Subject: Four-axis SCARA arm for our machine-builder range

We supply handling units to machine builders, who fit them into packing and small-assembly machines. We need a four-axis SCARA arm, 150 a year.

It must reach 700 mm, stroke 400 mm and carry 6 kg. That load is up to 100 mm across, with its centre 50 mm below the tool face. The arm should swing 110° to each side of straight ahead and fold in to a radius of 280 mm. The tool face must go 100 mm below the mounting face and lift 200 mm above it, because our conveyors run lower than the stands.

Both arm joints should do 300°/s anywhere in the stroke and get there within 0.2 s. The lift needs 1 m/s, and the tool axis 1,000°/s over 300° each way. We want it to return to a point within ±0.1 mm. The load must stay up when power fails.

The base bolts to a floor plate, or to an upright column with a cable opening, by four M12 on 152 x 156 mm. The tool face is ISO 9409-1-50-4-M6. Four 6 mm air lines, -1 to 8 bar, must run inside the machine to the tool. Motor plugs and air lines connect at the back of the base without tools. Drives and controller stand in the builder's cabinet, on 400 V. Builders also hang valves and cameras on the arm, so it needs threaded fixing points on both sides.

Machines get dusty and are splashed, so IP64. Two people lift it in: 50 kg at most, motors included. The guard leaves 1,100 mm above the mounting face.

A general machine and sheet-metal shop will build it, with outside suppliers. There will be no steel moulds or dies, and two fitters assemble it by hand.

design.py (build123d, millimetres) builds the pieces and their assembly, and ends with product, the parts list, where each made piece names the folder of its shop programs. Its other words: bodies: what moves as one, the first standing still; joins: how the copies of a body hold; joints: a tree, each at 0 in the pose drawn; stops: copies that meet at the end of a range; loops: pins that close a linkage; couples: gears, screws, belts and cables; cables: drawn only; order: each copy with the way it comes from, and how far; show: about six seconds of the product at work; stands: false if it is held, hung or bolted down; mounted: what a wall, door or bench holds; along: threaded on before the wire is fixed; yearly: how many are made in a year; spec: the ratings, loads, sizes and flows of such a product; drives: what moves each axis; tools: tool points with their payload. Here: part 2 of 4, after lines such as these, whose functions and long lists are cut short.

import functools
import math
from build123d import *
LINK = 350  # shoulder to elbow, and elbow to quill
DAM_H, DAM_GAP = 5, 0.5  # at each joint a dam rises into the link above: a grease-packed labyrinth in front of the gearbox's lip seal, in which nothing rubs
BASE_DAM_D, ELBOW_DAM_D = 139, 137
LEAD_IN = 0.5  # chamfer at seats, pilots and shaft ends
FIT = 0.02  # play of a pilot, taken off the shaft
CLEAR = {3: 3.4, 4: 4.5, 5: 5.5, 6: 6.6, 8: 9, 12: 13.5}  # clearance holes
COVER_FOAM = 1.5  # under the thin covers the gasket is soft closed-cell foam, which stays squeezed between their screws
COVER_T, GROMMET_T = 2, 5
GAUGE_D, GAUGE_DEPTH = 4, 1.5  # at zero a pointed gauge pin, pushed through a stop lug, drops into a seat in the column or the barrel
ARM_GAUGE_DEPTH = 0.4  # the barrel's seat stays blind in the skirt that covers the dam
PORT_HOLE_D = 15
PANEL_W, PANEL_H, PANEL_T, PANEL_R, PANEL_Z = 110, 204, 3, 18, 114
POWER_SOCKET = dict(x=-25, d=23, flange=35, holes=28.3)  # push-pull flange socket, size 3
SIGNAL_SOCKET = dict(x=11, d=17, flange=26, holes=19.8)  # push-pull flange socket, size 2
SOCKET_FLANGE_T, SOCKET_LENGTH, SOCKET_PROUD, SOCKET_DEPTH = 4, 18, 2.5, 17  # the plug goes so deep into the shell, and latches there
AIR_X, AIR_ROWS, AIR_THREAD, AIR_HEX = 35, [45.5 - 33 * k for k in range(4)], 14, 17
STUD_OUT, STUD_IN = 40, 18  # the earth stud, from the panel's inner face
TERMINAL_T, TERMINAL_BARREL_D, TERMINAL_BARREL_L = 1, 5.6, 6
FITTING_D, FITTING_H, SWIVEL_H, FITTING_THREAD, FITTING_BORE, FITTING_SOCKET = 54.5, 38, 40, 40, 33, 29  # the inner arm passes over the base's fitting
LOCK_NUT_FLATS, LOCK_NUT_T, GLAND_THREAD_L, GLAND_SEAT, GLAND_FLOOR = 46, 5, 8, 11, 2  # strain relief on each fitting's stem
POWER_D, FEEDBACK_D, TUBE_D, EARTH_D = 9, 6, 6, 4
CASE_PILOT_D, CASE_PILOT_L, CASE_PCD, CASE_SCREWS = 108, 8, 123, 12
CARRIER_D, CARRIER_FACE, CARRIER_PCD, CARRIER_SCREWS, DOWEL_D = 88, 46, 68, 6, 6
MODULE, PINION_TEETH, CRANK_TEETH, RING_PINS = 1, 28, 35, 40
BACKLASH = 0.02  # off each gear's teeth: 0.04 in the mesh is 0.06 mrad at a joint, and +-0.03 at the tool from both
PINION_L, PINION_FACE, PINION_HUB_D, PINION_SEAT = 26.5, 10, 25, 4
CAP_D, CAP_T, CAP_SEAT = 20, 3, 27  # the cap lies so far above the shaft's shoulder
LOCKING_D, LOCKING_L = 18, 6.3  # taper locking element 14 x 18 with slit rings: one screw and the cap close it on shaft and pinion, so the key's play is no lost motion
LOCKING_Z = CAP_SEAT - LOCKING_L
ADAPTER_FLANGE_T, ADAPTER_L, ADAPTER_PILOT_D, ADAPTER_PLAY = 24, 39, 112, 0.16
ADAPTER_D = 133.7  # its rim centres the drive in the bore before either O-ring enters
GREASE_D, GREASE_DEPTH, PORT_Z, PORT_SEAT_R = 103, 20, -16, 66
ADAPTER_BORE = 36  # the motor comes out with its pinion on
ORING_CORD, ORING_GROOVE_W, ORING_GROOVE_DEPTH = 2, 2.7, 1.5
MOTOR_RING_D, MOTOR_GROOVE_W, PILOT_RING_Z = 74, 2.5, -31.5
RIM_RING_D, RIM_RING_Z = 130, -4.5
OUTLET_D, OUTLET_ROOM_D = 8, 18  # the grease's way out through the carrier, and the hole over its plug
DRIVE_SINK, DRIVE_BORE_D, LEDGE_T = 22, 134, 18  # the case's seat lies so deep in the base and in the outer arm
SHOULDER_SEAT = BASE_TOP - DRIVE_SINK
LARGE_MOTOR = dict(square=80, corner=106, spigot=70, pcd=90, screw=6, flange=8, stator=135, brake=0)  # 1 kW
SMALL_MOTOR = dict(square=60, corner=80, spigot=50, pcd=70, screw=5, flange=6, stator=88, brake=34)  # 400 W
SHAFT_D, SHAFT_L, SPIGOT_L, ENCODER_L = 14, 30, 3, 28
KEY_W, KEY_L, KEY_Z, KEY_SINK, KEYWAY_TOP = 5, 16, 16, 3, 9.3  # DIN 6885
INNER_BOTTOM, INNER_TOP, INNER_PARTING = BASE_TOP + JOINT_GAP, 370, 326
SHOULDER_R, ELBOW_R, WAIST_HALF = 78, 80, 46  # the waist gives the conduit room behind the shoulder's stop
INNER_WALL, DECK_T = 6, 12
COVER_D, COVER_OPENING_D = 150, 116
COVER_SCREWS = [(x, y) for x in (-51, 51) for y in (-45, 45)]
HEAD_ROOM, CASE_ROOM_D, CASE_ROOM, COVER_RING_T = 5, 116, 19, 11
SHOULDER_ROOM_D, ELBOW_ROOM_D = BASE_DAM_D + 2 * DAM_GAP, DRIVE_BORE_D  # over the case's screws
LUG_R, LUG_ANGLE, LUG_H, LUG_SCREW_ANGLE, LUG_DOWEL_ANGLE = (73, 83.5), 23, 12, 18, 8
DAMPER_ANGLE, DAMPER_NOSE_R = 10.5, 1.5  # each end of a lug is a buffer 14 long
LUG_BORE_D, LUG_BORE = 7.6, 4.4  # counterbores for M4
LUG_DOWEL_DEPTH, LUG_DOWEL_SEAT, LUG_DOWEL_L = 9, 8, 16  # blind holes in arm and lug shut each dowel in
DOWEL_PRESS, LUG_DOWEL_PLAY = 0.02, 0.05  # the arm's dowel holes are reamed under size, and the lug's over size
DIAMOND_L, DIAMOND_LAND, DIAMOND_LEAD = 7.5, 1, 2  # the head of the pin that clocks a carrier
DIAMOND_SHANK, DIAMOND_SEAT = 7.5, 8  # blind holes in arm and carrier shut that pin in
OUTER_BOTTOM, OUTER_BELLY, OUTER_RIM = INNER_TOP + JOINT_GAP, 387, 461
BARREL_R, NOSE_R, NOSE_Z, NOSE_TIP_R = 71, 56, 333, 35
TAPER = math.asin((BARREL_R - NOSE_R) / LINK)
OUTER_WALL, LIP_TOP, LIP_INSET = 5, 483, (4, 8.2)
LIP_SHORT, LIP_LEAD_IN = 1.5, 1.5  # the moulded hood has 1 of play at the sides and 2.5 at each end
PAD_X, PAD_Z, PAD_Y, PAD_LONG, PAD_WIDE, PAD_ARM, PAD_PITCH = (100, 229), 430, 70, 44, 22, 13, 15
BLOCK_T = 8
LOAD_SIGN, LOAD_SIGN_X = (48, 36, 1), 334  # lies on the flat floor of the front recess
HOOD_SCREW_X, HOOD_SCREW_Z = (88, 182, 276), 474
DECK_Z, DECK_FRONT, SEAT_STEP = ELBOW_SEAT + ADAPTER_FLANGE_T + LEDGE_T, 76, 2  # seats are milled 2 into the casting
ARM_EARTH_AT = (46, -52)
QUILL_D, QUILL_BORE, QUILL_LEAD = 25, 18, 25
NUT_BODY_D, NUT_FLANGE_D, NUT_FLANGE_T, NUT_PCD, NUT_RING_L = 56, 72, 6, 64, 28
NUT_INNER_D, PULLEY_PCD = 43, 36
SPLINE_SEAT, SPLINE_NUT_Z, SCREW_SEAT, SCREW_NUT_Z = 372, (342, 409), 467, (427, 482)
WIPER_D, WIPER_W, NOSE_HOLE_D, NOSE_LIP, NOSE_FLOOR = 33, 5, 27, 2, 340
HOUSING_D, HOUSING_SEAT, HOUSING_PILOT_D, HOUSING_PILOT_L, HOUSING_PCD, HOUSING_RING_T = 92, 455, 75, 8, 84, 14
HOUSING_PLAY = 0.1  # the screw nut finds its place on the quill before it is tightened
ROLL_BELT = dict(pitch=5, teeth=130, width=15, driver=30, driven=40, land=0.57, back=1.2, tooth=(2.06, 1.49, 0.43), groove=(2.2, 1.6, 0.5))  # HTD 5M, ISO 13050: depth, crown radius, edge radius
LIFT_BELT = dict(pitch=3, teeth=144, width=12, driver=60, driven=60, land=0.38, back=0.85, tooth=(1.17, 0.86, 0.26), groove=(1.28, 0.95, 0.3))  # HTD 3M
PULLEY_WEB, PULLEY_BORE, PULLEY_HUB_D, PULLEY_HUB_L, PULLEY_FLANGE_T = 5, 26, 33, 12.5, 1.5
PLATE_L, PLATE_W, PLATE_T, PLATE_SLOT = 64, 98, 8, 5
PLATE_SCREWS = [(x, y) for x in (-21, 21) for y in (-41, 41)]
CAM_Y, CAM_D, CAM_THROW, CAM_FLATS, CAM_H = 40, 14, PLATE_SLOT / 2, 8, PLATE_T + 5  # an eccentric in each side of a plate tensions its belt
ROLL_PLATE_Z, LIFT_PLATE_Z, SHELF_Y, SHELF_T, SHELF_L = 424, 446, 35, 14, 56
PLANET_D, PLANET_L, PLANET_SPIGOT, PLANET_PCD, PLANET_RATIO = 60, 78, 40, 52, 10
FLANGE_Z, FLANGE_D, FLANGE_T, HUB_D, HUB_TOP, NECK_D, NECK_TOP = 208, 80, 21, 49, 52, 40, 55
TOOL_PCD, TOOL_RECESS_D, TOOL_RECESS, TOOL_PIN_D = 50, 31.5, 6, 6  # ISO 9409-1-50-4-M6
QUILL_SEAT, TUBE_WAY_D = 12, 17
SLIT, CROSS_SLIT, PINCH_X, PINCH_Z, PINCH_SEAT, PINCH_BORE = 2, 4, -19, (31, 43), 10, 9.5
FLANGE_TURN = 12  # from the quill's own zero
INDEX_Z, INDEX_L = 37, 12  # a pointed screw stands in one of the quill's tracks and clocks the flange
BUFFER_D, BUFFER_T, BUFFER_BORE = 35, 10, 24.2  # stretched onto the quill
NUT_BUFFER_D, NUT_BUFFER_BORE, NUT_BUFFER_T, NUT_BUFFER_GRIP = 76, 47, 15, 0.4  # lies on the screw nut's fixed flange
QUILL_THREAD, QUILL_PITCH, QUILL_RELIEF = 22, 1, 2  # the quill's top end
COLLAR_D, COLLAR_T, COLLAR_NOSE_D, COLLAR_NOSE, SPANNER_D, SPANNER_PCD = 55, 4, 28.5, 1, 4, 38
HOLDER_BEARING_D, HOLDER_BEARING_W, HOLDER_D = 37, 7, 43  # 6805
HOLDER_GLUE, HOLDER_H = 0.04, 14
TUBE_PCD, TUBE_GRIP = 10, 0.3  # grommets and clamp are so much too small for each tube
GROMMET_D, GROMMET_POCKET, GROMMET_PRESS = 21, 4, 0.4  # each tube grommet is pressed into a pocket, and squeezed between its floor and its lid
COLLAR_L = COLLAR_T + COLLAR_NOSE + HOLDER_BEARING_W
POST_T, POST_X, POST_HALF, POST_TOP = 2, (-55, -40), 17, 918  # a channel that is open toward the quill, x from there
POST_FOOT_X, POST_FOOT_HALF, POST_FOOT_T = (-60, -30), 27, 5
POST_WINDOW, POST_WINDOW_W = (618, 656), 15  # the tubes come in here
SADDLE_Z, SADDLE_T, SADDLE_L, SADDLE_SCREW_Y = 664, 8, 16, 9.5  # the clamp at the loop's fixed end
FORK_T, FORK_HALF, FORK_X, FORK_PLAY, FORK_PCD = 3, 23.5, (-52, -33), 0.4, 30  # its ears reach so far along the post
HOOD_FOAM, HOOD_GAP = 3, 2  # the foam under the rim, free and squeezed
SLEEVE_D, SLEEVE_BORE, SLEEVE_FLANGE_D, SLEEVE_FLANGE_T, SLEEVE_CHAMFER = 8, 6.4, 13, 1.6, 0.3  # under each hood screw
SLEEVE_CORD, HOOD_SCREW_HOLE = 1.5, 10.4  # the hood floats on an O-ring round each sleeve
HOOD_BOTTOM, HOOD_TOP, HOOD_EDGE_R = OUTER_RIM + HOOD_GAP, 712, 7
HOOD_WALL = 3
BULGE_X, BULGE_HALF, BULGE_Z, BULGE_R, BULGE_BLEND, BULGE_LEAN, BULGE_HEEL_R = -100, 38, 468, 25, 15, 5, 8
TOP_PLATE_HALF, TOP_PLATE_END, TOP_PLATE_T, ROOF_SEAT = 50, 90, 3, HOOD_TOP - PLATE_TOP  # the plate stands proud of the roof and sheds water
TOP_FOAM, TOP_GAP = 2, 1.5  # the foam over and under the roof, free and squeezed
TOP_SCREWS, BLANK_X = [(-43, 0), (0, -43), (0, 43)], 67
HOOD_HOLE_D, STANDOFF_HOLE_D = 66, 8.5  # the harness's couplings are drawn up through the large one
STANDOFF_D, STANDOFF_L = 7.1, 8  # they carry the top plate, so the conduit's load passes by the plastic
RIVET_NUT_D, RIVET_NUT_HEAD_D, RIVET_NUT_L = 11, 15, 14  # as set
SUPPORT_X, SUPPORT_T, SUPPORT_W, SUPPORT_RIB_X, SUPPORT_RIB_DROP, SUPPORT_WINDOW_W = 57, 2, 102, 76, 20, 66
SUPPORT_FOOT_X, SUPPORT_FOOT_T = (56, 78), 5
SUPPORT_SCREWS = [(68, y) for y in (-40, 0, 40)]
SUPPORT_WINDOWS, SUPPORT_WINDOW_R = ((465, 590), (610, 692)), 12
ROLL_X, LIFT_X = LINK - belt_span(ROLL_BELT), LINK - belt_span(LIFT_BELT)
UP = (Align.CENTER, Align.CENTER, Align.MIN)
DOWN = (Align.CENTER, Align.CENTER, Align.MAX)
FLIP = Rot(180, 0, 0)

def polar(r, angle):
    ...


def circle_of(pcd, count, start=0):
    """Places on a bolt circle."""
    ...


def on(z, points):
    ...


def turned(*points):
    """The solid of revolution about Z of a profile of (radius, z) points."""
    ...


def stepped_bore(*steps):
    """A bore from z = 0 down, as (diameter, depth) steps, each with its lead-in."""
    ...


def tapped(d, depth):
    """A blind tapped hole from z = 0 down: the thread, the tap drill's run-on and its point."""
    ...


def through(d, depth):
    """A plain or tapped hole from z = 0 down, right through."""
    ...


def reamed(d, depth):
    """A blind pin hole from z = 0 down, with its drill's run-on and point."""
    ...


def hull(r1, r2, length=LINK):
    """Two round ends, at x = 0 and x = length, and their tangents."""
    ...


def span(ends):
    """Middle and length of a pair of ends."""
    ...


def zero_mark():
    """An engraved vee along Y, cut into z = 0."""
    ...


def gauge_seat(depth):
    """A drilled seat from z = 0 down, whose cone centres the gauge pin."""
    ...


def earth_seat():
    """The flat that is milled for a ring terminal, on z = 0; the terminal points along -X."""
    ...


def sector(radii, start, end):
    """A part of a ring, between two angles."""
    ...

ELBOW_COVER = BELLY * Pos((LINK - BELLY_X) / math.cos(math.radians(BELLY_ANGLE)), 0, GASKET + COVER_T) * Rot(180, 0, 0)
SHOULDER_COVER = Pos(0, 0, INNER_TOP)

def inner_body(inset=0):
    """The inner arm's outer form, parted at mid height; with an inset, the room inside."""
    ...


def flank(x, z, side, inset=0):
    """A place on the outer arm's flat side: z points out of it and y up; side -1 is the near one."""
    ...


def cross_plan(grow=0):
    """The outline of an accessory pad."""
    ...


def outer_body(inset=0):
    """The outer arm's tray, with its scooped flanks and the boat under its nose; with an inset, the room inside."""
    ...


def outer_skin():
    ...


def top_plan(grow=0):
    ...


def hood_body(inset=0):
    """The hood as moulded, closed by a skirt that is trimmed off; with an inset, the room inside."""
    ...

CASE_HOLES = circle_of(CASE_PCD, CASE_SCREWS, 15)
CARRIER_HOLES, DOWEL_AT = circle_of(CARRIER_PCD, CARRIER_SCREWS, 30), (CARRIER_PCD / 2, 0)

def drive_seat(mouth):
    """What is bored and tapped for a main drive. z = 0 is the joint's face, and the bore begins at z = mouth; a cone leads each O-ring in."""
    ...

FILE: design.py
# ================================================================ made pieces: main drives
def gear_outline(teeth):
    """Involute teeth of 20 degrees, the first on +X."""
    pitch_r = MODULE * teeth / 2
    base_r, root_r, tip_r = pitch_r * math.cos(math.radians(20)), pitch_r - 1.25 * MODULE, pitch_r + MODULE

    def half(r):  # half the tooth's angle at radius r
        roll = math.acos(min(base_r / r, 1))
        return math.degrees((math.pi * MODULE / 2 - BACKLASH) / (2 * pitch_r) + math.tan(math.radians(20)) - math.radians(20) - math.tan(roll) + roll)

    with BuildSketch() as outline:
        with BuildLine():
            for k in range(teeth):
                a, radii = 360 * k / teeth, (root_r, pitch_r, tip_r)
                ThreePointArc(*[polar(r, a - half(r)) for r in radii])
                Line(polar(tip_r, a - half(tip_r)), polar(tip_r, a + half(tip_r)))
                ThreePointArc(*[polar(r, a + half(r)) for r in radii[::-1]])
                Line(polar(root_r, a + half(root_r)), polar(root_r, a + 360 / teeth - half(root_r)))
        make_face()
    return outline.sketch


def keyed_bore(d=SHAFT_D + FIT):
    with BuildSketch() as bore:
        Circle(d / 2)
        Rectangle(KEYWAY_TOP, KEY_W + FIT, align=(Align.MIN, Align.CENTER))
    return bore.sketch


def make_input_pinion():
    with BuildPart() as pinion:
        hub, tip = PINION_HUB_D / 2, MODULE * (PINION_TEETH + 2) / 2
        add(turned((0, 0), (hub - 1, 0), (hub, 2), (hub, PINION_L - PINION_FACE), (tip, PINION_L - PINION_FACE), (tip, PINION_L - LEAD_IN), (tip - LEAD_IN, PINION_L), (0, PINION_L)))
        extrude(gear_outline(PINION_TEETH), PINION_L, mode=Mode.INTERSECT)
        extrude(keyed_bore(), PINION_L, mode=Mode.SUBTRACT)
        Cone(SHAFT_D / 2 + LEAD_IN, SHAFT_D / 2 - LEAD_IN, 2 * LEAD_IN, align=UP, mode=Mode.SUBTRACT)
        with Locations((0, 0, PINION_L)):  # seat of the locking element, which stands proud of it
            add(stepped_bore((LOCKING_D, PINION_L - LOCKING_Z)), mode=Mode.SUBTRACT)
    return pinion.part


def make_pinion_cap():
    with BuildPart() as cap:
        with BuildSketch():
            Circle(CAP_D / 2)
            Circle(CLEAR[5] / 2, mode=Mode.SUBTRACT)
        extrude(amount=CAP_T)
    return cap.part


PORT = Location((0, -PORT_SEAT_R, PORT_Z), (90, 0, 0))  # z points out of the adapter


def make_motor_adapter():
    """Between a large motor and its gearbox; z = 0 is the gearbox's seat."""
    rim, pilot, c = ADAPTER_D / 2, (ADAPTER_PILOT_D - ADAPTER_PLAY) / 2, LEAD_IN
    with BuildPart() as adapter:
        add(turned((0, 0), (rim - c, 0), (rim, -c), (rim, c - ADAPTER_FLANGE_T), (rim - c, -ADAPTER_FLANGE_T), (pilot, -ADAPTER_FLANGE_T), (pilot, 2 * c - ADAPTER_L), (pilot - 2 * c, -ADAPTER_L), (0, -ADAPTER_L)))
        Cylinder(CASE_PILOT_D / 2 + ORING_GROOVE_W, ORING_GROOVE_DEPTH, align=DOWN, mode=Mode.SUBTRACT)
        with Locations((0, 0, -ORING_GROOVE_DEPTH)):
            steps = ((CASE_PILOT_D, CASE_PILOT_L + c), (GREASE_D, GREASE_DEPTH), (ADAPTER_BORE, ADAPTER_L))
            add(stepped_bore(*[(d, depth - ORING_GROOVE_DEPTH) for d, depth in steps]), mode=Mode.SUBTRACT)
        with Locations(Pos(0, 0, -ADAPTER_L) * FLIP):
            add(stepped_bore((LARGE_MOTOR["spigot"], SPIGOT_L + c)), mode=Mode.SUBTRACT)
            inner, outer = ((MOTOR_RING_D + ORING_CORD + s * MOTOR_GROOVE_W) / 2 for s in (-1, 1))
            add(turned((inner, 0), (outer, 0), (outer, -ORING_GROOVE_DEPTH), (inner, -ORING_GROOVE_DEPTH)), mode=Mode.SUBTRACT)
            with Locations(*circle_of(LARGE_MOTOR["pcd"], 4, 45)):
                add(tapped(6, 13.5), mode=Mode.SUBTRACT)
        for z, bore in ((PILOT_RING_Z, ADAPTER_PILOT_D), (RIM_RING_Z, DRIVE_BORE_D)):  # an O-ring on each side of the grease port keeps out what gets in by its hole
            root, half = bore / 2 - ORING_GROOVE_DEPTH, ORING_GROOVE_W / 2
            add(turned((root, z - half), (bore / 2, z - half), (bore / 2, z + half), (root, z + half)), mode=Mode.SUBTRACT)
        with Locations(*CASE_HOLES):
            add(through(CLEAR[5], ADAPTER_FLANGE_T), mode=Mode.SUBTRACT)
        with Locations(PORT):  # grease inlet, M10 x 1; the outlet is in the carrier, beyond the gears
            Cylinder(PORT_HOLE_D / 2, 2, align=UP, mode=Mode.SUBTRACT)
            add(through(10, 10), mode=Mode.SUBTRACT)
            add(turned((0, 0), (4.5, 0), (4.5, -12), (0, -12 - 4.5 * math.tan(math.radians(20)))), mode=Mode.SUBTRACT)
            add(through(5, 17), mode=Mode.SUBTRACT)
    return adapter.part


# ================================================================ made pieces: inner arm
SHOULDER_FACE, ELBOW_FACE = Pos(0, 0, INNER_BOTTOM) * FLIP, Pos(LINK, 0, INNER_TOP)  # z points out of the arm
CARRIER_DEPTH = SHOULDER_SEAT + CARRIER_FACE - INNER_BOTTOM
LUGS = (SHOULDER_FACE, ELBOW_FACE * Rot(0, 0, 180))
LUG_MID_R = sum(LUG_R) / 2
LUG_HOLES, LUG_DOWELS = ([polar(LUG_MID_R, s * angle) for s in (-1, 1)] for angle in (LUG_SCREW_ANGLE, LUG_DOWEL_ANGLE))
LUG_ENDS = [Rot(0, 0, LUG_ANGLE), Location((0, 0, LUG_H), (180, 0, 0)) * Rot(0, 0, LUG_ANGLE)]  # y points out of the lug
LUG_GAUGE = Location((LUG_R[1], 0, LUG_H / 2), (0, 90, 0))
SHOULDER_MARK_Y, SHOULDER_MARK_Z, ELBOW_MARK_R = 1 - SHOULDER_R, INNER_BOTTOM + 2, LUG_R[0]  # zero marks, opposite those of column and barrel
DECK_SPOT_D = CARRIER_PCD + 20


@functools.cache
def inner_room():
    """The cored room of the inner arm, open under both covers."""
    with BuildPart() as room:
        add(inner_body(INNER_WALL))
        deck = CARRIER_DEPTH + DECK_T + SEAT_STEP
        with Locations(SHOULDER_FACE, ELBOW_FACE):
            add(turned((0, 0), (90, 0), (90, -13), (CASE_ROOM_D / 2 + 10, -14), (CASE_ROOM_D / 2 + 6, -18), (CASE_ROOM_D / 2 + 5, -CASE_ROOM - 4), (CARRIER_D / 2 + 7, -deck), (0, -deck)), mode=Mode.SUBTRACT)
        with Locations(SHOULDER_COVER, ELBOW_COVER):
            add(turned((0, 0), (86, 0), (86, -INNER_WALL + 3), (77, -COVER_RING_T), (0, -COVER_RING_T)), mode=Mode.SUBTRACT)
            Cylinder(COVER_OPENING_D / 2, 2 * COVER_RING_T + 2)
    return room.part


def make_inner_arm():
    with BuildPart() as arm:
        add(inner_body())
        add(inner_room(), mode=Mode.SUBTRACT)
        with Locations(ELBOW_FACE):  # dam
            Cylinder(ELBOW_DAM_D / 2, DAM_H, align=UP)
        for face, d, rise in ((SHOULDER_FACE, SHOULDER_ROOM_D, 0), (ELBOW_FACE, ELBOW_ROOM_D, DAM_H)):  # seats of the gearboxes' carriers
            with Locations(face * Pos(0, 0, rise)):
                add(stepped_bore((d, rise + HEAD_ROOM), (CASE_ROOM_D, rise + CASE_ROOM), (CARRIER_D, rise + CARRIER_DEPTH)), mode=Mode.SUBTRACT)
        with Locations(SHOULDER_FACE, ELBOW_FACE):
            with Locations((0, 0, -CARRIER_DEPTH - DECK_T)):
                Cylinder(DECK_SPOT_D / 2, SEAT_STEP + 1, align=DOWN, mode=Mode.SUBTRACT)
            with Locations(*on(-CARRIER_DEPTH, CARRIER_HOLES)):
                add(through(CLEAR[8], DECK_T), mode=Mode.SUBTRACT)
            with Locations(*on(-CARRIER_DEPTH, [DOWEL_AT])):
                add(reamed(DOWEL_D - DOWEL_PRESS, DIAMOND_SEAT), mode=Mode.SUBTRACT)
            with Locations((0, 0, -CARRIER_DEPTH)):
                add(through(OUTLET_ROOM_D, DECK_T), mode=Mode.SUBTRACT)
        with Locations(Location((0, SHOULDER_MARK_Y, SHOULDER_MARK_Z), (90, 0, 0)), ELBOW_FACE * Rot(0, 0, 180) * Pos(0, ELBOW_MARK_R)):
            add(zero_mark(), mode=Mode.SUBTRACT)
        with Locations(*[lug * Pos(x, y) for lug in LUGS for x, y in LUG_HOLES]):
            add(tapped(4, 9.5), mode=Mode.SUBTRACT)
        with Locations(*[lug * Pos(x, y) for lug in LUGS for x, y in LUG_DOWELS]):
            add(reamed(DOWEL_D - DOWEL_PRESS, LUG_DOWEL_DEPTH), mode=Mode.SUBTRACT)
        with Locations(ELBOW_COVER):
            Cylinder(COVER_D / 2 + 0.75, 6, align=UP, mode=Mode.SUBTRACT)
        with Locations(*[cover * Pos(x, y) for cover in (SHOULDER_COVER, ELBOW_COVER) for x, y in COVER_SCREWS]):
            add(through(4, COVER_RING_T + 1), mode=Mode.SUBTRACT)
    return arm.part


def make_arm_cover():
    with BuildPart() as cover:
        with BuildSketch():
            Circle(COVER_D / 2)
            with Locations(*COVER_SCREWS):
                Circle(CLEAR[4] / 2, mode=Mode.SUBTRACT)
        extrude(amount=COVER_T)
    return cover.part


def make_cover_gasket():
    with BuildPart() as gasket:
        with BuildSketch():
            Circle(COVER_D / 2)
            Circle(COVER_OPENING_D / 2, mode=Mode.SUBTRACT)
            with Locations(*COVER_SCREWS):
                Circle(CLEAR[4] / 2, mode=Mode.SUBTRACT)
        extrude(amount=COVER_FOAM)
    return gasket.part


def make_stop_lug():
    with BuildPart() as lug:
        with BuildSketch() as plan:
            add(sector(LUG_R, -LUG_ANGLE, LUG_ANGLE))
            fillet(plan.vertices().filter_by(lambda v: abs(v.Y) > 1), 0.5)
        extrude(amount=LUG_H)
        with Locations(*on(LUG_H, LUG_HOLES)):
            CounterBoreHole(CLEAR[4] / 2, LUG_BORE_D / 2, LUG_BORE)
        with Locations(*[Pos(x, y) * FLIP for x, y in LUG_DOWELS]):  # two hardened dowels hold more than the casting that the lug meets
            add(reamed(DOWEL_D + LUG_DOWEL_PLAY, LUG_DOWEL_SEAT), mode=Mode.SUBTRACT)
        with Locations(LUG_GAUGE):
            add(through(GAUGE_D, LUG_R[1] - LUG_R[0] + 1), mode=Mode.SUBTRACT)
    return lug.part


def make_lug_damper():
    """Bonded to a lug's end. Squeezed to half its length, 5.3 degrees, it has taken 15 J and bears the shoulder's peak torque."""
    with BuildPart() as damper:  # polyurethane rubber of 55 Shore D
        with BuildSketch() as plan:
            add(sector(LUG_R, 0, DAMPER_ANGLE))
            fillet(plan.vertices().filter_by(lambda v: v.Y > 1), DAMPER_NOSE_R)
        extrude(amount=LUG_H)
    return damper.part


# ================================================================ made pieces: outer arm
BARREL_FACE = Pos(0, 0, OUTER_BOTTOM) * FLIP  # z points out of the arm

NUT_HOLES, HOUSING_HOLES, PULLEY_HOLES = circle_of(NUT_PCD, 6, 30), circle_of(HOUSING_PCD, 6, 30), circle_of(PULLEY_PCD, 6)
PLATES = ((ROLL_X, ROLL_PLATE_Z), (LIFT_X, LIFT_PLATE_Z))
CAM_HOLES = [(0, s * CAM_Y) for s in (-1, 1)]
ARM_GAUGE = Location((-BARREL_R, 0, INNER_TOP + LUG_H / 2), (0, -90, 0))
PAD_HOLES, BLOCK_SCREWS = [(0, k * PAD_PITCH) for k in (-1, 0, 1)], [(0, s * PAD_PITCH / 2) for s in (-1, 1)]


def pad_face(x, y, side):
    """The face of an accessory pad: z points out, y up."""
    return Plane((x, side * y, PAD_Z), x_dir=(-side, 0, 0), z_dir=(0, side, 0)).location


def tray_plan(inset):
    return hull(BARREL_R - inset, NOSE_R - inset)


def lip_plan(grow=0):
    inset, taper = LIP_INSET[0] - grow, LIP_SHORT * math.sin(TAPER)
    return Pos(LIP_SHORT, 0) * hull(BARREL_R - inset - taper, NOSE_R - inset + taper, LINK - 2 * LIP_SHORT)


@functools.cache
def outer_room():
    """The cored room of the outer arm, less its deck, shelves, bosses and nut seats."""
    with BuildPart() as room:
        add(outer_body(OUTER_WALL))
        split(bisect_by=Plane.XY.offset(OUTER_RIM - 10), keep=Keep.BOTTOM)
        loft([Pos(0, 0, OUTER_RIM - 10) * tray_plan(OUTER_WALL), Pos(0, 0, OUTER_RIM - 4) * tray_plan(LIP_INSET[1])], ruled=True)
        extrude(Pos(0, 0, OUTER_RIM - 4) * tray_plan(LIP_INSET[1]), LIP_TOP + 14 - OUTER_RIM)
        with Locations((0, 0, DECK_Z + SEAT_STEP)):  # barrel and deck of the elbow drive
            Cylinder(BARREL_R + 2, 80, align=DOWN, mode=Mode.SUBTRACT)
            Box(DECK_FRONT, 2 * BARREL_R, LEDGE_T, align=(Align.MIN, Align.CENTER, Align.MAX), mode=Mode.SUBTRACT)
        with Locations((LINK, 0, SPLINE_SEAT + SEAT_STEP)):  # seat of the spline nut
            Cylinder(NUT_FLANGE_D / 2 + 14, 50, align=DOWN, mode=Mode.SUBTRACT)
        with Locations((LINK, 0, HOUSING_SEAT + SEAT_STEP)):  # ring that carries the screw nut's housing
            Cylinder(NOSE_R, HOUSING_RING_T + SEAT_STEP, align=DOWN, mode=Mode.SUBTRACT)
        for side in (-1, 1):
            for x, z in PLATES:
                with BuildSketch(Plane.XY.offset(z + SEAT_STEP)):
                    with Locations((x, side * (SHELF_Y + 25))):
                        RectangleRounded(SHELF_L, 50, 5)
                extrude(amount=-SHELF_T - SEAT_STEP, mode=Mode.SUBTRACT)
            for x, z, tall, thick in [*[(x, HOOD_SCREW_Z + 3, 32, 13) for x in HOOD_SCREW_X], (PAD_X[0], PAD_Z, PAD_LONG, 12), (PAD_X[1], PAD_Z, PAD_LONG, 10.5)]:
                with BuildSketch(flank(x, z, side, thick)):
                    RectangleRounded(14, tall, 5)
                extrude(amount=thick, mode=Mode.SUBTRACT)
    return room.part


def make_outer_arm():
    with BuildPart() as arm:
        add(outer_skin())
        extrude(Pos(0, 0, OUTER_RIM) * lip_plan(), LIP_TOP - OUTER_RIM)  # the lip inside the hood
        chamfer(arm.edges().group_by(Axis.Z)[-1], LIP_LEAD_IN)
        add(outer_room(), mode=Mode.SUBTRACT)
        with Locations(BARREL_FACE):  # room for the dam, and elbow drive
            add(stepped_bore((ELBOW_DAM_D + 2 * DAM_GAP, DAM_H)), mode=Mode.SUBTRACT)
            add(drive_seat(-DAM_H), mode=Mode.SUBTRACT)
        with Locations(Location((0, -BARREL_R, OUTER_BOTTOM), (90, 0, 0))):
            add(zero_mark(), mode=Mode.SUBTRACT)
        with Locations(ARM_GAUGE):
            add(gauge_seat(ARM_GAUGE_DEPTH), mode=Mode.SUBTRACT)
        with Locations((*ARM_EARTH_AT, DECK_Z)):  # bare metal for the earth wire
            add(earth_seat(), mode=Mode.SUBTRACT)
            add(tapped(5, 11.5), mode=Mode.SUBTRACT)
        # seats of the conduit support and the motor plates
        with BuildSketch(Plane.XY.offset(DECK_Z)):
            with Locations((SUPPORT_X - 2, 0)):
                RectangleRounded(DECK_FRONT - SUPPORT_X + 10, SUPPORT_W + 8, 6.5, align=(Align.MIN, Align.CENTER))
        extrude(amount=SEAT_STEP + 1, mode=Mode.SUBTRACT)
        with Locations(*on(DECK_Z, SUPPORT_SCREWS)):
            add(tapped(5, 11.5), mode=Mode.SUBTRACT)
        for x, z in PLATES:
            with Locations((x, 0, z)):
                Box(SHELF_L + 2, PLATE_W + 2, SEAT_STEP + 1, align=UP, mode=Mode.SUBTRACT)
                for d, holes in ((5, PLATE_SCREWS), (4, CAM_HOLES)):
                    with Locations(*holes):
                        add(through(d, SHELF_T + 1), mode=Mode.SUBTRACT)
        # the quill's bores, all in one line
        with Locations((LINK, 0, HOUSING_SEAT)):
            Cylinder(HOUSING_D / 2 + 1, SEAT_STEP + 1, align=UP, mode=Mode.SUBTRACT)
            add(stepped_bore((HOUSING_PILOT_D, HOUSING_RING_T + 1)), mode=Mode.SUBTRACT)
            with Locations(*HOUSING_HOLES):
                add(through(4, HOUSING_RING_T + 1), mode=Mode.SUBTRACT)
        with Locations((LINK, 0, SPLINE_SEAT)):
            Cylinder(NUT_FLANGE_D / 2 + 1, SEAT_STEP + 1, align=UP, mode=Mode.SUBTRACT)
            add(stepped_bore(*[(d, SPLINE_SEAT - z) for d, z in ((NUT_BODY_D, NOSE_FLOOR), (WIPER_D, NOSE_Z + NOSE_LIP))]), mode=Mode.SUBTRACT)
            add(through(NOSE_HOLE_D, SPLINE_SEAT - NOSE_Z), mode=Mode.SUBTRACT)
            with Locations(*NUT_HOLES):
                add(tapped(4, 11.5), mode=Mode.SUBTRACT)
        for side in (-1, 1):
            with Locations(*[flank(x, HOOD_SCREW_Z, side).location for x in HOOD_SCREW_X]):
                add(through(6, 14), mode=Mode.SUBTRACT)
            with Locations(*[pad_face(PAD_X[0], PAD_Y, side) * Pos(*at) for at in PAD_HOLES]):
                add(tapped(5, 9), mode=Mode.SUBTRACT)
            with Locations(*[pad_face(PAD_X[1], PAD_Y - BLOCK_T, side) * Pos(*at) for at in BLOCK_SCREWS]):
                add(tapped(4, 7.2), mode=Mode.SUBTRACT)
    return arm.part


def make_pad_block():
    """Brings the front pad level with the rear one."""
    with BuildPart() as block:
        extrude(cross_plan(), BLOCK_T)
        with Locations(*on(BLOCK_T, PAD_HOLES)):
            Hole(5 / 2)
        with Locations(*on(BLOCK_T, BLOCK_SCREWS)):
            CounterBoreHole(CLEAR[4] / 2, LUG_BORE_D / 2, 4)
    return block.part


def make_load_sign():
    """Tells people to run the load down to its stop, or prop it, before they reach under it. Its print isn't drawn."""
    with BuildPart() as sign:
        with BuildSketch():
            RectangleRounded(*LOAD_SIGN[:2], 1)
        extrude(amount=LOAD_SIGN[2])
    return sign.part


def make_nut_housing():
    rim, pilot, top, c = HOUSING_D / 2, (HOUSING_PILOT_D - HOUSING_PLAY) / 2, SCREW_SEAT - HOUSING_SEAT, LEAD_IN
    with BuildPart() as housing:
        add(turned((0, -HOUSING_PILOT_L), (pilot - c, -HOUSING_PILOT_L), (pilot, c - HOUSING_PILOT_L), (pilot, 0), (rim - c, 0), (rim, c), (rim, top - c), (rim - c, top), (0, top)))
        with Locations((0, 0, top)):
            add(stepped_bore((NUT_BODY_D, top + HOUSING_PILOT_L)), mode=Mode.SUBTRACT)
            with Locations(*HOUSING_HOLES):
                Hole(CLEAR[4] / 2)
            with Locations(*NUT_HOLES):
                add(tapped(4, 11.5), mode=Mode.SUBTRACT)
    return housing.part


def pulley_r(belt, which):
    """Radius over the teeth of a belt's driver or driven pulley."""
    return belt[which] * belt["pitch"] / (2 * math.pi) - belt["land"]


def htd_form(form):
    """An HTD tooth or groove as (along, deep) points, through which three arcs run: one edge, the crown, the other edge."""
    depth, crown, edge = form
    lean = math.asin((depth - crown - edge) / (crown + edge))
    mouth = (crown + edge) * math.cos(lean)
    side = [(mouth - edge * math.cos(a), edge + edge * math.sin(a)) for a in (lean, lean / 2 - math.pi / 4, -math.pi / 2)]
    return [*[(-u, deep) for u, deep in side[::-1]], (0, depth), *side]


def toothed_line(teeth):
    """A closed line through the points of htd_form for each tooth, with the lands between them."""
    with BuildLine() as line:
        for points, following in zip(teeth, teeth[1:] + teeth[:1]):
            for k in (0, 2, 4):
                ThreePointArc(*points[k:k + 3])
            Line(points[-1], following[0])
    return line.line


def toothed(belt, which):
    """A pulley's outline, with a groove on +X."""
    r, count = pulley_r(belt, which), belt[which]
    with BuildSketch() as outline:
        make_face(toothed_line([[polar(r - deep, 360 * k / count + math.degrees(u / (r - deep))) for u, deep in htd_form(belt["groove"])] for k in range(count)]).edges())
    return outline.sketch


def pulley_face(belt):
    return belt["width"] + 2


def nut_pulley(belt):
    """A bell, cut from HTD pulley bar, that sits over the end of a nut; z = 0 is its outer face."""
    face = pulley_face(belt)
    with BuildPart() as pulley:
        extrude(toothed(belt, "driven"), -face)
        with Locations(Pos(0, 0, -face) * FLIP):
            add(stepped_bore((NUT_INNER_D, face - PULLEY_WEB), (PULLEY_BORE, face)), mode=Mode.SUBTRACT)
        with Locations(*PULLEY_HOLES):
            add(through(CLEAR[5], PULLEY_WEB), mode=Mode.SUBTRACT)
    return pulley.part


def make_spline_pulley():
    return nut_pulley(ROLL_BELT)


def make_screw_pulley():
    return nut_pulley(LIFT_BELT)


def plate_plan():
    with BuildSketch() as plan:
        RectangleRounded(PLATE_L, PLATE_W, 5)
        with Locations((0, -PLATE_W / 2), (0, PLATE_W / 2)):
            SlotCenterToCenter(PLATE_W - 2 * CAM_Y, CAM_D + 0.3, rotation=90, mode=Mode.SUBTRACT)
    return plan.sketch


def motor_plate(spigot, pcd, hole):
    """It slides on its slots, moved by the cams in its two notches, to tension its belt."""
    with BuildPart() as plate:
        with BuildSketch():
            add(plate_plan())
            Circle((spigot + FIT) / 2, mode=Mode.SUBTRACT)
            with Locations(*circle_of(pcd, 4, 45)):
                Circle(hole / 2, mode=Mode.SUBTRACT)
            with Locations(*PLATE_SCREWS):
                SlotCenterToCenter(PLATE_SLOT, CLEAR[5], mode=Mode.SUBTRACT)
        extrude(amount=PLATE_T)
        with Locations((0, 0, PLATE_T)):
            add(stepped_bore((spigot + FIT, 1)), mode=Mode.SUBTRACT)
    return plate.part


def make_roll_plate():
    return motor_plate(PLANET_SPIGOT, PLANET_PCD, CLEAR[5])


def make_lift_plate():
    return motor_plate(SMALL_MOTOR["spigot"], SMALL_MOTOR["pcd"], 5)


def cam_head():
    with BuildSketch() as head:
        RegularPolygon(CAM_FLATS / 2, 6, major_radius=False)
    return head.sketch


def make_belt_cam():
    """Its hexagon stands about its screw and is wider than that screw's head, so a socket turns it from above; the screw then locks it."""
    with BuildPart() as cam:
        with Locations((0, CAM_THROW)):
            Cylinder(CAM_D / 2, PLATE_T, align=UP)
        extrude(cam_head(), CAM_H)
        with Locations((0, 0, CAM_H)):
            Hole(CLEAR[4] / 2)
    return cam.part


# ================================================================ made pieces: quill
INDEX = Rot(0, 0, 45 - FLANGE_TURN) * Location((0, 0, INDEX_Z), (0, 90, 0))  # z points out along one of the quill's tracks
FLANGE_STEPS = ((QUILL_D + FIT, NECK_TOP - QUILL_SEAT), (GROMMET_D, NECK_TOP - QUILL_SEAT + GROMMET_POCKET), (TUBE_WAY_D, NECK_TOP - TOOL_RECESS + 1))


def pinch_holes(radius):
    """Counterbore, clearance and thread of one M5 clamp screw, along Y through z = 0."""
    with BuildPart() as holes:
        with Locations(Location((PINCH_X, PINCH_SEAT, 0), (-90, 0, 0))):
            Cylinder(PINCH_BORE / 2, radius, align=UP)
            Cylinder(CLEAR[5] / 2, PINCH_SEAT, align=DOWN)
            Cylinder(5 / 2, PINCH_SEAT + radius, align=DOWN)
    return holes.part


def make_tool_flange():
    rim, hub, neck, c = FLANGE_D / 2, HUB_D / 2, NECK_D / 2, LEAD_IN
    with BuildPart() as flange:
        add(turned((0, 0), (rim - 2 * c, 0), (rim, 2 * c), (rim, FLANGE_T - 2 * c), (rim - 2 * c, FLANGE_T), (hub, FLANGE_T), (hub, HUB_TOP - 2 * c), (hub - 2 * c, HUB_TOP),
                   (neck, HUB_TOP), (neck, NECK_TOP - c), (neck - c, NECK_TOP), (0, NECK_TOP)))
        with Locations((0, 0, NECK_TOP)):
            add(stepped_bore(*FLANGE_STEPS), mode=Mode.SUBTRACT)  # the quill's end shuts the grommet's pocket
        with Locations(FLIP):  # ISO 9409-1-50-4-M6
            add(stepped_bore((TOOL_RECESS_D, TOOL_RECESS)), mode=Mode.SUBTRACT)
            with Locations(*circle_of(TOOL_PCD, 4, 45)):
                add(tapped(6, 12), mode=Mode.SUBTRACT)
            with Locations((TOOL_PCD / 2, 0)):
                add(reamed(TOOL_PIN_D, 8), mode=Mode.SUBTRACT)
        with Locations((0, 0, FLANGE_T)):  # two slits free the clamp's jaws
            Box(rim, FLANGE_D, CROSS_SLIT, align=(Align.MAX, Align.CENTER, Align.MIN), mode=Mode.SUBTRACT)
            Box(rim, SLIT, NECK_TOP, align=(Align.MAX, Align.CENTER, Align.MIN), mode=Mode.SUBTRACT)
        with Locations(*[(0, 0, z) for z in PINCH_Z]):
            add(pinch_holes(hub), mode=Mode.SUBTRACT)
        with Locations(INDEX * Pos(0, 0, hub)):
            add(through(4, hub - QUILL_D / 2 + 1), mode=Mode.SUBTRACT)
    return flange.part


def make_stop_collar():
    """Screwed onto the quill's end against its shoulder, with a pin spanner; its neck carries the holder's bearing."""
    rim, nose, neck, step, c = COLLAR_D / 2, COLLAR_NOSE_D / 2, (QUILL_D - HOLDER_GLUE) / 2, COLLAR_T + COLLAR_NOSE, LEAD_IN
    with BuildPart() as collar:
        add(turned((0, 0), (rim - c, 0), (rim, c), (rim, COLLAR_T - c), (rim - c, COLLAR_T), (nose, COLLAR_T), (nose, step), (neck, step), (neck, COLLAR_L - c), (neck - c, COLLAR_L), (0, COLLAR_L)))
        with Locations(FLIP):
            add(through(QUILL_THREAD + c, QUILL_RELIEF), mode=Mode.SUBTRACT)
            add(through(QUILL_THREAD, COLLAR_L), mode=Mode.SUBTRACT)
            with Locations(*circle_of(SPANNER_PCD, 2)):
                add(through(SPANNER_D, COLLAR_T), mode=Mode.SUBTRACT)
    return collar.part


def make_nut_buffer():
    """Pushed over the heads of the screw nut's flange screws. It stands still, so the nut stays free to back the quill off it."""
    with BuildPart() as ring:  # 90 Shore A
        with BuildSketch():
            Circle(NUT_BUFFER_D / 2)
            Circle(NUT_BUFFER_BORE / 2, mode=Mode.SUBTRACT)
            with Locations(*NUT_HOLES):
                Circle((HEAD[4][0] - NUT_BUFFER_GRIP) / 2, mode=Mode.SUBTRACT)
        extrude(amount=NUT_BUFFER_T)
    return ring.part


def make_buffer():
    with BuildPart() as ring:
        with BuildSketch():
            Circle(BUFFER_D / 2)
            Circle(BUFFER_BORE / 2, mode=Mode.SUBTRACT)
        extrude(amount=BUFFER_T)
    return ring.part


HOLDER_STEPS = ((HOLDER_BEARING_D + HOLDER_GLUE, HOLDER_BEARING_W), (HOLDER_BEARING_D - 3, HOLDER_BEARING_W + 1), (TUBE_WAY_D, HOLDER_H))
TUBE_HOLES, FORK_HOLES = circle_of(TUBE_PCD, 4, 45), circle_of(FORK_PCD, 3)


def make_tube_holder():
    """Rides on a bearing at the quill's top, and carries the grommet that grips the four tubes."""
    rim, c = HOLDER_D / 2, LEAD_IN
    with BuildPart() as holder:
        add(turned((0, 0), (rim - c, 0), (rim, c), (rim, HOLDER_H - c), (rim - c, HOLDER_H), (0, HOLDER_H)))
        with Locations(FLIP):
            add(stepped_bore(*HOLDER_STEPS), mode=Mode.SUBTRACT)
        with Locations((0, 0, HOLDER_H)):
            add(stepped_bore((GROMMET_D, GROMMET_POCKET)), mode=Mode.SUBTRACT)
            with Locations(*FORK_HOLES):
                add(through(3, HOLDER_H - HOLDER_BEARING_W), mode=Mode.SUBTRACT)
    return holder.part


def make_holder_fork():
    """Shuts the holder's pocket. Its ears slide along the tube post, so the holder doesn't turn with the quill."""
    with BuildPart() as fork:
        with BuildSketch() as plan:
            Circle(FORK_HALF)
            Rectangle(-FORK_X[0], 2 * FORK_HALF, align=(Align.MAX, Align.CENTER))
            with Locations((FORK_X[1], 0)):
                Rectangle(-FORK_X[0], 2 * (POST_HALF + FORK_PLAY), align=(Align.MAX, Align.CENTER), mode=Mode.SUBTRACT)
            fillet(plan.vertices().filter_by(lambda v: v.X < -FORK_HALF - 1), 2.5)
            Circle(TUBE_WAY_D / 2, mode=Mode.SUBTRACT)
            with Locations(*FORK_HOLES):
                Circle(CLEAR[3] / 2, mode=Mode.SUBTRACT)
        extrude(amount=FORK_T)
    return fork.part


def make_tube_grommet():
    """One at each end of the quill, between which the tubes twist. Squeezed in its pocket, it closes on them."""
    with BuildPart() as grommet:
        with BuildSketch():
            Circle((GROMMET_D + GROMMET_PRESS) / 2)
            with Locations(*TUBE_HOLES):
                Circle((TUBE_D - TUBE_GRIP) / 2, mode=Mode.SUBTRACT)
        extrude(amount=GROMMET_T)
    return grommet.part


POST_HOLES = HOUSING_HOLES[2:4]
POST_Z, POST_FLAT = (SCREW_SEAT + POST_FOOT_T, POST_TOP), POST_HALF - 2 * POST_T  # its ends, and half the web between the bends
SADDLE = Pos(POST_X[0] + POST_T, 0, SADDLE_Z)
SADDLE_SEATS = [Location((POST_X[0], s * SADDLE_SCREW_Y, SADDLE_Z), (0, -90, 0)) for s in (-1, 1)]  # z points out of the post's back
SADDLE_GROOVE = (2 * (TUBE_D - TUBE_GRIP), 2 * TUBE_D)


def post_window():
    """As (z, y)."""
    middle, tall = span(POST_WINDOW)
    with BuildSketch() as window:
        with Locations((middle, 0)):
            RectangleRounded(tall, POST_WINDOW_W, TUBE_D / 2)
    return window.sketch


def make_tube_post():
    """A channel of sheet beside the quill's whole travel. The loop's fixed leg stands in it, and the holder's fork runs on its flanks."""
    t, (back, front) = POST_T, POST_X
    with BuildPart() as post:
        with BuildSketch(Plane.XY.offset(POST_Z[0])):
            with Locations((back, 0)):
                RectangleRounded(2 * POST_HALF, 2 * POST_HALF, 2 * t, align=(Align.MIN, Align.CENTER))
                with Locations((t, 0)):
                    RectangleRounded(2 * POST_HALF, 2 * (POST_HALF - t), t, align=(Align.MIN, Align.CENTER), mode=Mode.SUBTRACT)
                Rectangle(front - back, 2 * POST_HALF, align=(Align.MIN, Align.CENTER), mode=Mode.INTERSECT)
        extrude(amount=span(POST_Z)[1])
        extrude(Plane((back + t, 0, 0), x_dir=(0, 0, 1), z_dir=(-1, 0, 0)) * post_window(), t, mode=Mode.SUBTRACT)
        with Locations(*SADDLE_SEATS):
            add(through(CLEAR[3], t), mode=Mode.SUBTRACT)
    return post.part


def make_post_foot():
    """Lies on the nut housing, under two of its screws."""
    with BuildPart() as foot:
        with BuildSketch():
            middle, length = span(POST_FOOT_X)
            with Locations((middle, 0)):
                RectangleRounded(length, 2 * POST_FOOT_HALF, 2)
            Circle(NUT_FLANGE_D / 2 + 0.5, mode=Mode.SUBTRACT)
            with Locations(*POST_HOLES):
                Circle(CLEAR[4] / 2, mode=Mode.SUBTRACT)
        extrude(amount=POST_FOOT_T)
    return foot.part


def saddle_plan():
    with BuildSketch() as plan:
        Rectangle(SADDLE_L, 2 * POST_FLAT, align=(Align.MIN, Align.CENTER))
        Rectangle(*SADDLE_GROOVE, align=(Align.MIN, Align.CENTER), mode=Mode.SUBTRACT)
        fillet(plan.vertices().filter_by(lambda v: v.X > 1), TUBE_D / 2)
    return plan.sketch


SADDLE_HOLES = [Location((0, s * SADDLE_SCREW_Y, SADDLE_T / 2), (0, -90, 0)) for s in (-1, 1)]


def make_tube_clamp():
    """A saddle that draws the four tubes against the post's web, below the lowest place of the loop's bend."""
    with BuildPart() as clamp:
        extrude(saddle_plan(), SADDLE_T)
        with Locations(*SADDLE_HOLES):
            add(tapped(3, 9), mode=Mode.SUBTRACT)
    return clamp.part


# ================================================================ made pieces: hood
def make_hood():
    with BuildPart() as hood:
        add(hood_body())
        add(hood_body(HOOD_WALL), mode=Mode.SUBTRACT)
        with Locations((-11, 0, BULGE_Z + HOOD_WALL - 2.8)):  # the wall rounds off under the bulge
            r = BARREL_R - HOOD_WALL - 12
            add(turned((0, 0), (r, 0), (r + 3.3, 3.3), (r + 3.3, BULGE_HEEL_R + 2), (0, BULGE_HEEL_R + 2)), mode=Mode.SUBTRACT)
        split(bisect_by=Plane.XY.offset(HOOD_BOTTOM), keep=Keep.TOP)
        with Locations((0, 0, ROOF_SEAT)):  # under the top plate
            add(through(HOOD_HOLE_D, 2 * HOOD_WALL), mode=Mode.SUBTRACT)
            with Locations(*TOP_SCREWS):
                add(through(STANDOFF_HOLE_D, 2 * HOOD_WALL), mode=Mode.SUBTRACT)
            with Locations((BLANK_X, 0)):
                add(through(RIVET_NUT_D, 2 * HOOD_WALL), mode=Mode.SUBTRACT)
        with Locations(*[flank(x, HOOD_SCREW_Z, side).location for side in (-1, 1) for x in HOOD_SCREW_X]):
            add(through(HOOD_SCREW_HOLE, 2 * HOOD_WALL), mode=Mode.SUBTRACT)
    return hood.part


def make_hood_sleeve():
    """A hood screw clamps it to the outer arm's lip, so no preload passes through the plastic; z = 0 is the hood's outside."""
    bore, body, rim, c = SLEEVE_BORE / 2, SLEEVE_D / 2, SLEEVE_FLANGE_D / 2, SLEEVE_CHAMFER
    return turned((bore, -LIP_INSET[0]), (body - c, -LIP_INSET[0]), (body, c - LIP_INSET[0]), (body, 0), (rim, 0), (rim, SLEEVE_FLANGE_T), (bore, SLEEVE_FLANGE_T))


def make_hood_gasket():
    with BuildPart() as gasket:
        with BuildSketch():
            add(tray_plan(0))
            add(lip_plan(0.1), mode=Mode.SUBTRACT)
        extrude(amount=HOOD_FOAM)
    return gasket.part


def top_sheet(hole, screw_hole, blank_hole, thickness):
    with BuildPart() as sheet:
        with BuildSketch():
            add(top_plan())
            Circle(hole / 2, mode=Mode.SUBTRACT)
            with Locations(*TOP_SCREWS):
                Circle(screw_hole / 2, mode=Mode.SUBTRACT)
            with Locations((BLANK_X, 0)):
                Circle(blank_hole / 2, mode=Mode.SUBTRACT)
        extrude(amount=thickness)
    return sheet.part


def make_top_plate():
    """The connector plate: it carries the swivel fitting, and comes away with the conduit once the couplings under it are parted."""
    return top_sheet(FITTING_THREAD + 0.6, CLEAR[4], CLEAR[8], TOP_PLATE_T)


def make_top_gasket():
    return top_sheet(HOOD_HOLE_D, STANDOFF_D, RIVET_NUT_HEAD_D, TOP_FOAM)


SUPPORT_TOP = ROOF_SEAT - HOOD_WALL - TOP_GAP


def make_roof_pad():
    """Lies between the conduit support and the hood's roof, and presses that against the top gasket."""
    with BuildPart() as pad:
        with BuildSketch():
            Circle(TOP_PLATE_HALF)
            Circle(HOOD_HOLE_D / 2, mode=Mode.SUBTRACT)
            with Locations(*TOP_SCREWS):
                Circle(STANDOFF_D / 2, mode=Mode.SUBTRACT)
        extrude(amount=TOP_FOAM)
    return pad.part


SUPPORT_FLAT = SUPPORT_W / 2 - 2 * SUPPORT_T  # half the web between the bends of its ribs
SUPPORT_RIB_Z = (DECK_Z + SUPPORT_FOOT_T, SUPPORT_TOP - SUPPORT_RIB_DROP)


def support_head():
    """The support's top flange, about the elbow's axis, as far as its bend."""
    r, bend = SUPPORT_W / 2, SUPPORT_X - SUPPORT_T
    x, y = polar(r, math.degrees(math.atan2(SUPPORT_FLAT, bend) + math.acos(r / math.hypot(SUPPORT_FLAT, bend))))
    with BuildSketch() as head:
        with BuildLine():
            Polyline((x, -y), (bend, -SUPPORT_FLAT), (bend, SUPPORT_FLAT), (x, y))
            ThreePointArc((x, y), (-r, 0), (x, -y))
        make_face()
        Circle(HOOD_HOLE_D / 2, mode=Mode.SUBTRACT)
        with Locations(*TOP_SCREWS):
            Circle(STANDOFF_D / 2, mode=Mode.SUBTRACT)
    return head.sketch


def make_conduit_support():
    """A channel of sheet steel from the deck to the hood's roof. Its standoffs carry the top plate and the conduit."""
    t, x, half, (foot, rib_top) = SUPPORT_T, SUPPORT_X, SUPPORT_W / 2, SUPPORT_RIB_Z
    with BuildPart() as support:
        with BuildSketch(Plane.XY.offset(foot)):  # the web and its two ribs
            with Locations((x, 0)):
                RectangleRounded(SUPPORT_W, SUPPORT_W, 2 * t, align=(Align.MIN, Align.CENTER))
                with Locations((t, 0)):
                    RectangleRounded(SUPPORT_W, 2 * (half - t), t, align=(Align.MIN, Align.CENTER), mode=Mode.SUBTRACT)
                Rectangle(SUPPORT_RIB_X - x, SUPPORT_W, align=(Align.MIN, Align.CENTER), mode=Mode.INTERSECT)
        extrude(amount=rib_top - foot)
        with BuildSketch(Plane.XZ):  # the neck and the top bend
            with Locations((x + t, SUPPORT_TOP)):
                RectangleRounded(SUPPORT_W, SUPPORT_W, 2 * t, align=(Align.MAX, Align.MAX))
                with Locations((-t, -t)):
                    RectangleRounded(SUPPORT_W, SUPPORT_W, t, align=(Align.MAX, Align.MAX), mode=Mode.SUBTRACT)
                Rectangle(2 * t, SUPPORT_RIB_DROP, align=(Align.MAX, Align.MAX), mode=Mode.INTERSECT)
        extrude(amount=SUPPORT_FLAT, both=True)
        extrude(Pos(0, 0, SUPPORT_TOP - t) * support_head(), t, dir=(0, 0, 1))
        with BuildSketch(Plane.YZ.offset(x)):
            for middle, tall in map(span, SUPPORT_WINDOWS):
                with Locations((0, middle)):
                    RectangleRounded(SUPPORT_WINDOW_W, tall, SUPPORT_WINDOW_R)
        extrude(amount=t, mode=Mode.SUBTRACT)
    return support.part


def make_support_foot():
    with BuildPart() as foot:
        with BuildSketch():
            middle, length = span(SUPPORT_FOOT_X)
            with Locations((middle, 0)):
                RectangleRounded(length, SUPPORT_W + 2, 2)
            with Locations(*SUPPORT_SCREWS):
                Circle(CLEAR[5] / 2, mode=Mode.SUBTRACT)
        extrude(amount=SUPPORT_FOOT_T)
    return foot.part


# ================================================================ bought: fasteners and seals
HEAD = {3: (5.5, 2.5), 4: (7, 3), 5: (8.5, 4), 6: (10, 5), 8: (13, 6)}  # ISO 4762: head, key
BUTTON = {4: (7.6, 2.2, 2.5), 5: (9.5, 2.75, 3), 6: (10.5, 3.3, 4), 8: (14, 4.4, 5)}  # ISO 7380: head, height, key
HEXAGON = {6: (10, 4, 5.2), 8: (13, 5.3, 6.8)}  # flats, ISO 4017 head, ISO 4032 nut
WASHER = {4: (4.3, 9, 0.8), 5: (5.3, 10, 1), 6: (6.4, 12, 1.6), 8: (8.4, 16, 1.6)}  # ISO 7089
SERRATED = {5: (5.3, 10, 0.6), 8: (8.4, 15, 0.8)}  # DIN 6798 A, pressed flat
TERMINAL = {5: (9.5, 7.5), 8: (14, 12)}  # DIN 46234: ring, and from its middle to the barrel
THIN_NUT_T = 4  # ISO 4035 M8


def shank(d, length):
    c = min(0.12 * d, 0.6)
    return [(0, -length), (d / 2 - c, -length), (d / 2, c - length), (d / 2, 0)]


def socketed(screw, key, top, depth):
    with BuildPart() as part:
        add(screw)
        with BuildSketch(Plane.XY.offset(top)):
            RegularPolygon(key / 2, 6, major_radius=False)
        extrude(amount=-depth, mode=Mode.SUBTRACT)
    return part.part


def hexagon(flats, height):
    """A hexagon with turned corners, standing on z = 0."""
    with BuildPart() as part:
        with BuildSketch():
            RegularPolygon(flats / 2, 6, major_radius=False)
        extrude(amount=height)
        c, r = min(0.06 * flats, 0.2 * height), 0.58 * flats
        add(turned((0, 0), (0.49 * flats, 0), (r, c), (r, height - c), (0.49 * flats, height), (0, height)), mode=Mode.INTERSECT)
    return part.part


@functools.cache
def make_cap_screw(d, length):
    head, key = HEAD[d]
    return socketed(turned(*shank(d, length), (head / 2, 0), (head / 2, 0.9 * d), (0.45 * head, d), (0, d)), key, d, 0.55 * d)


@functools.cache
def make_button_screw(d, length):
    head, height, key = BUTTON[d]
    with BuildPart() as screw:
        with BuildSketch(Plane.XZ):
            with BuildLine():
                Polyline((0.62 * key, height), (0, height), *shank(d, length), (head / 2, 0), (head / 2, 0.15 * height))
                RadiusArc((head / 2, 0.15 * height), (0.62 * key, height), -0.55 * head)
            make_face()
        revolve(axis=Axis.Z)
    return socketed(screw.part, key, height, 0.6 * height)


def make_hex_bolt(d, length):
    with BuildPart() as bolt:
        add(hexagon(*HEXAGON[d][:2]))
        add(turned(*shank(d, length), (0, 0)))
    return bolt.part


@functools.cache
def make_nut(d, flats, height):
    with BuildPart() as nut:
        add(hexagon(flats, height))
        Cylinder(d / 2, height, align=UP, mode=Mode.SUBTRACT)
    return nut.part


@functools.cache
def make_ring(bore, d, width):
    """Washers, sealing rings and the rings of bearings."""
    return turned((bore / 2, 0), (d / 2, 0), (d / 2, width), (bore / 2, width))


def make_dowel(length):
    r, c = DOWEL_D / 2, 0.6
    return turned((0, 0), (r - c, 0), (r, c), (r, length - c), (r - c, length), (0, length))

def make_diamond_pin():
    """Its shank stands in the inner arm's deck, from z = 0 up. Its head bears on two lands that face along Y, so it clocks the carrier and leaves the centring to the pilot."""
    r, head, c = DOWEL_D / 2, (DOWEL_D - FIT) / 2, LEAD_IN
    with BuildPart() as pin:
        add(turned((0, -DIAMOND_L), (head - c, -DIAMOND_L), (head, DIAMOND_LEAD - DIAMOND_L), (head, 0), (0, 0)))
        with BuildSketch():
            half = [(DIAMOND_LAND / 2, -head), (head - c, 0), (DIAMOND_LAND / 2, head)]
            Polygon(*half, *[(-x, -y) for x, y in half], align=None)
        extrude(amount=-DIAMOND_L, mode=Mode.INTERSECT)
        add(turned((0, 0), (r, 0), (r, DIAMOND_SHANK - c), (r - c, DIAMOND_SHANK), (0, DIAMOND_SHANK)))
    return pin.part


def make_earth_stud():
    return turned(*shank(8, STUD_IN + STUD_OUT), (0, 0))


@functools.cache
def make_serrated_washer(d):
    bore, outside, t = SERRATED[d]
    with BuildPart() as washer:
        with BuildSketch():
            Circle(outside / 2)
            Circle(bore / 2, mode=Mode.SUBTRACT)
            with PolarLocations(outside / 2, 2 * d + 2):
                Rectangle((outside - bore) / 2, t, mode=Mode.SUBTRACT)
        extrude(amount=t)
    return washer.part


@functools.cache
def make_terminal(d):
    """A crimped ring terminal; its barrel points along -X."""
    (ring, reach), r = TERMINAL[d], TERMINAL_BARREL_D / 2
    with BuildPart() as terminal:
        with BuildSketch():
            Circle(ring / 2)
            Rectangle(reach + 1, 1.7 * r, align=(Align.MAX, Align.CENTER))
            Circle(SERRATED[d][0] / 2, mode=Mode.SUBTRACT)
        extrude(amount=TERMINAL_T)
        with BuildSketch(Plane.YZ.offset(-reach)):
            with Locations((0, r + 0.1)):
                Circle(r)
                Circle(EARTH_D / 2, mode=Mode.SUBTRACT)
        extrude(amount=-TERMINAL_BARREL_L)
    return terminal.part


def make_index_screw():
    return socketed(turned((0, -INDEX_L), (0.5, -INDEX_L), (2, 1.5 - INDEX_L), (2, 0), (0, 0)), 2, 0, 2.5)


def make_rivet_nut():
    """As set in the roof, with its neck folded under it; z = 0 is the head's seat."""
    body, head, neck, fold = RIVET_NUT_D / 2, RIVET_NUT_HEAD_D / 2, 4.5, -HOOD_WALL - 1.6
    return turned((neck, TOP_GAP), (head, TOP_GAP), (head, 0), (body, 0), (body, -HOOD_WALL), (head - 0.5, -HOOD_WALL), (head - 0.5, fold), (body, fold),
                  (body, -RIVET_NUT_L), (4, -RIVET_NUT_L), (4, 8 - RIVET_NUT_L), (neck, 8 - RIVET_NUT_L))


def make_key():
    with BuildPart() as key:
        with BuildSketch():
            SlotOverall(KEY_L, KEY_W)
        extrude(amount=KEY_W)
    return key.part


def make_o_ring(bore, cord=ORING_CORD):
    with BuildPart() as ring:
        Torus((bore + cord) / 2, cord / 2)
    return ring.part


def lip_seal(bore, d, width):
    """A lip seal whose open side faces +Z."""
    r, h = bore / 2, (d - bore) / 2
    outline = [(0.93, 0), (1, 0.1), (1, 0.9), (0.93, 1), (0.72, 1), (0.72, 0.28), (0.3, 0.28), (0.34, 0.95), (0.22, 0.95), (0, 0.72), (0.2, 0.28), (0.2, 0)]
    return turned(*[(r + a * h, b * width) for a, b in outline])


def make_wiper():
    return lip_seal(QUILL_D, WIPER_D, WIPER_W)


def make_screw_plug():
    return socketed(turned((0, -8), (4.3, -8), (5, -7.3), (5, 0), (7, 0), (7, 2.5), (6.5, 3), (0, 3)), 5, 3, 5)


# ================================================================ bought: panel and conduit
def flange_socket(socket, pins):
    """A push-pull socket, mounted from behind the panel: the plug seals in its bore, and latches in the groove there. z = 0 is its flange's face."""
    r, half, mouth = socket["d"] / 2, socket["holes"] / 2, PANEL_T + SOCKET_PROUD
    bore, floor = r - 2, mouth - SOCKET_DEPTH
    with BuildPart() as part:
        with BuildSketch():
            RectangleRounded(socket["flange"], socket["flange"], 3)
            with GridLocations(2 * half, 2 * half, 2, 2):
                Circle(3 / 2, mode=Mode.SUBTRACT)
        extrude(amount=-SOCKET_FLANGE_T)
        add(turned((0, -SOCKET_LENGTH), (r - 3, -SOCKET_LENGTH), (r, 3 - SOCKET_LENGTH), (r, mouth), (0, mouth)))
        add(turned((0, mouth), (bore + LEAD_IN, mouth), (bore, mouth - LEAD_IN), (bore, -1), (bore + 0.8, -1.5), (bore + 0.8, -3.5), (bore, -3.5), (bore, floor), (0, floor)), mode=Mode.SUBTRACT)
        with Locations(*on(floor, circle_of(r, pins))):
            Cylinder(r / 12, 7, align=UP)
        with Locations((0, bore, floor)):  # the key that codes the plug
            Box(2, 2, 7, align=UP)
    return part.part


def make_power_socket():
    return flange_socket(POWER_SOCKET, 6)


def make_feedback_socket():
    return flange_socket(SIGNAL_SOCKET, 8)


AIR_INSIDE, AIR_OUTSIDE = 14, 15


def make_air_bulkhead():
    with BuildPart() as union:
        add(hexagon(AIR_HEX, 6))
        add(turned((0, -AIR_INSIDE), (AIR_THREAD / 2, -AIR_INSIDE), (AIR_THREAD / 2, 9), (5, 9), (5, 11), (6.5, 11), (6.5, AIR_OUTSIDE - 1), (5.5, AIR_OUTSIDE), (0, AIR_OUTSIDE)))
        add(turned((0, -AIR_INSIDE), (3, -AIR_INSIDE), (3, -2), (2, -2), (2, 2), (3, 2), (3, AIR_OUTSIDE), (0, AIR_OUTSIDE)), mode=Mode.SUBTRACT)
    return union.part


def stem_length(wall):
    """A fitting's thread passes the wall and the lock nut, and takes the pressure nut."""
    return wall + LOCK_NUT_T + 1 + GLAND_THREAD_L
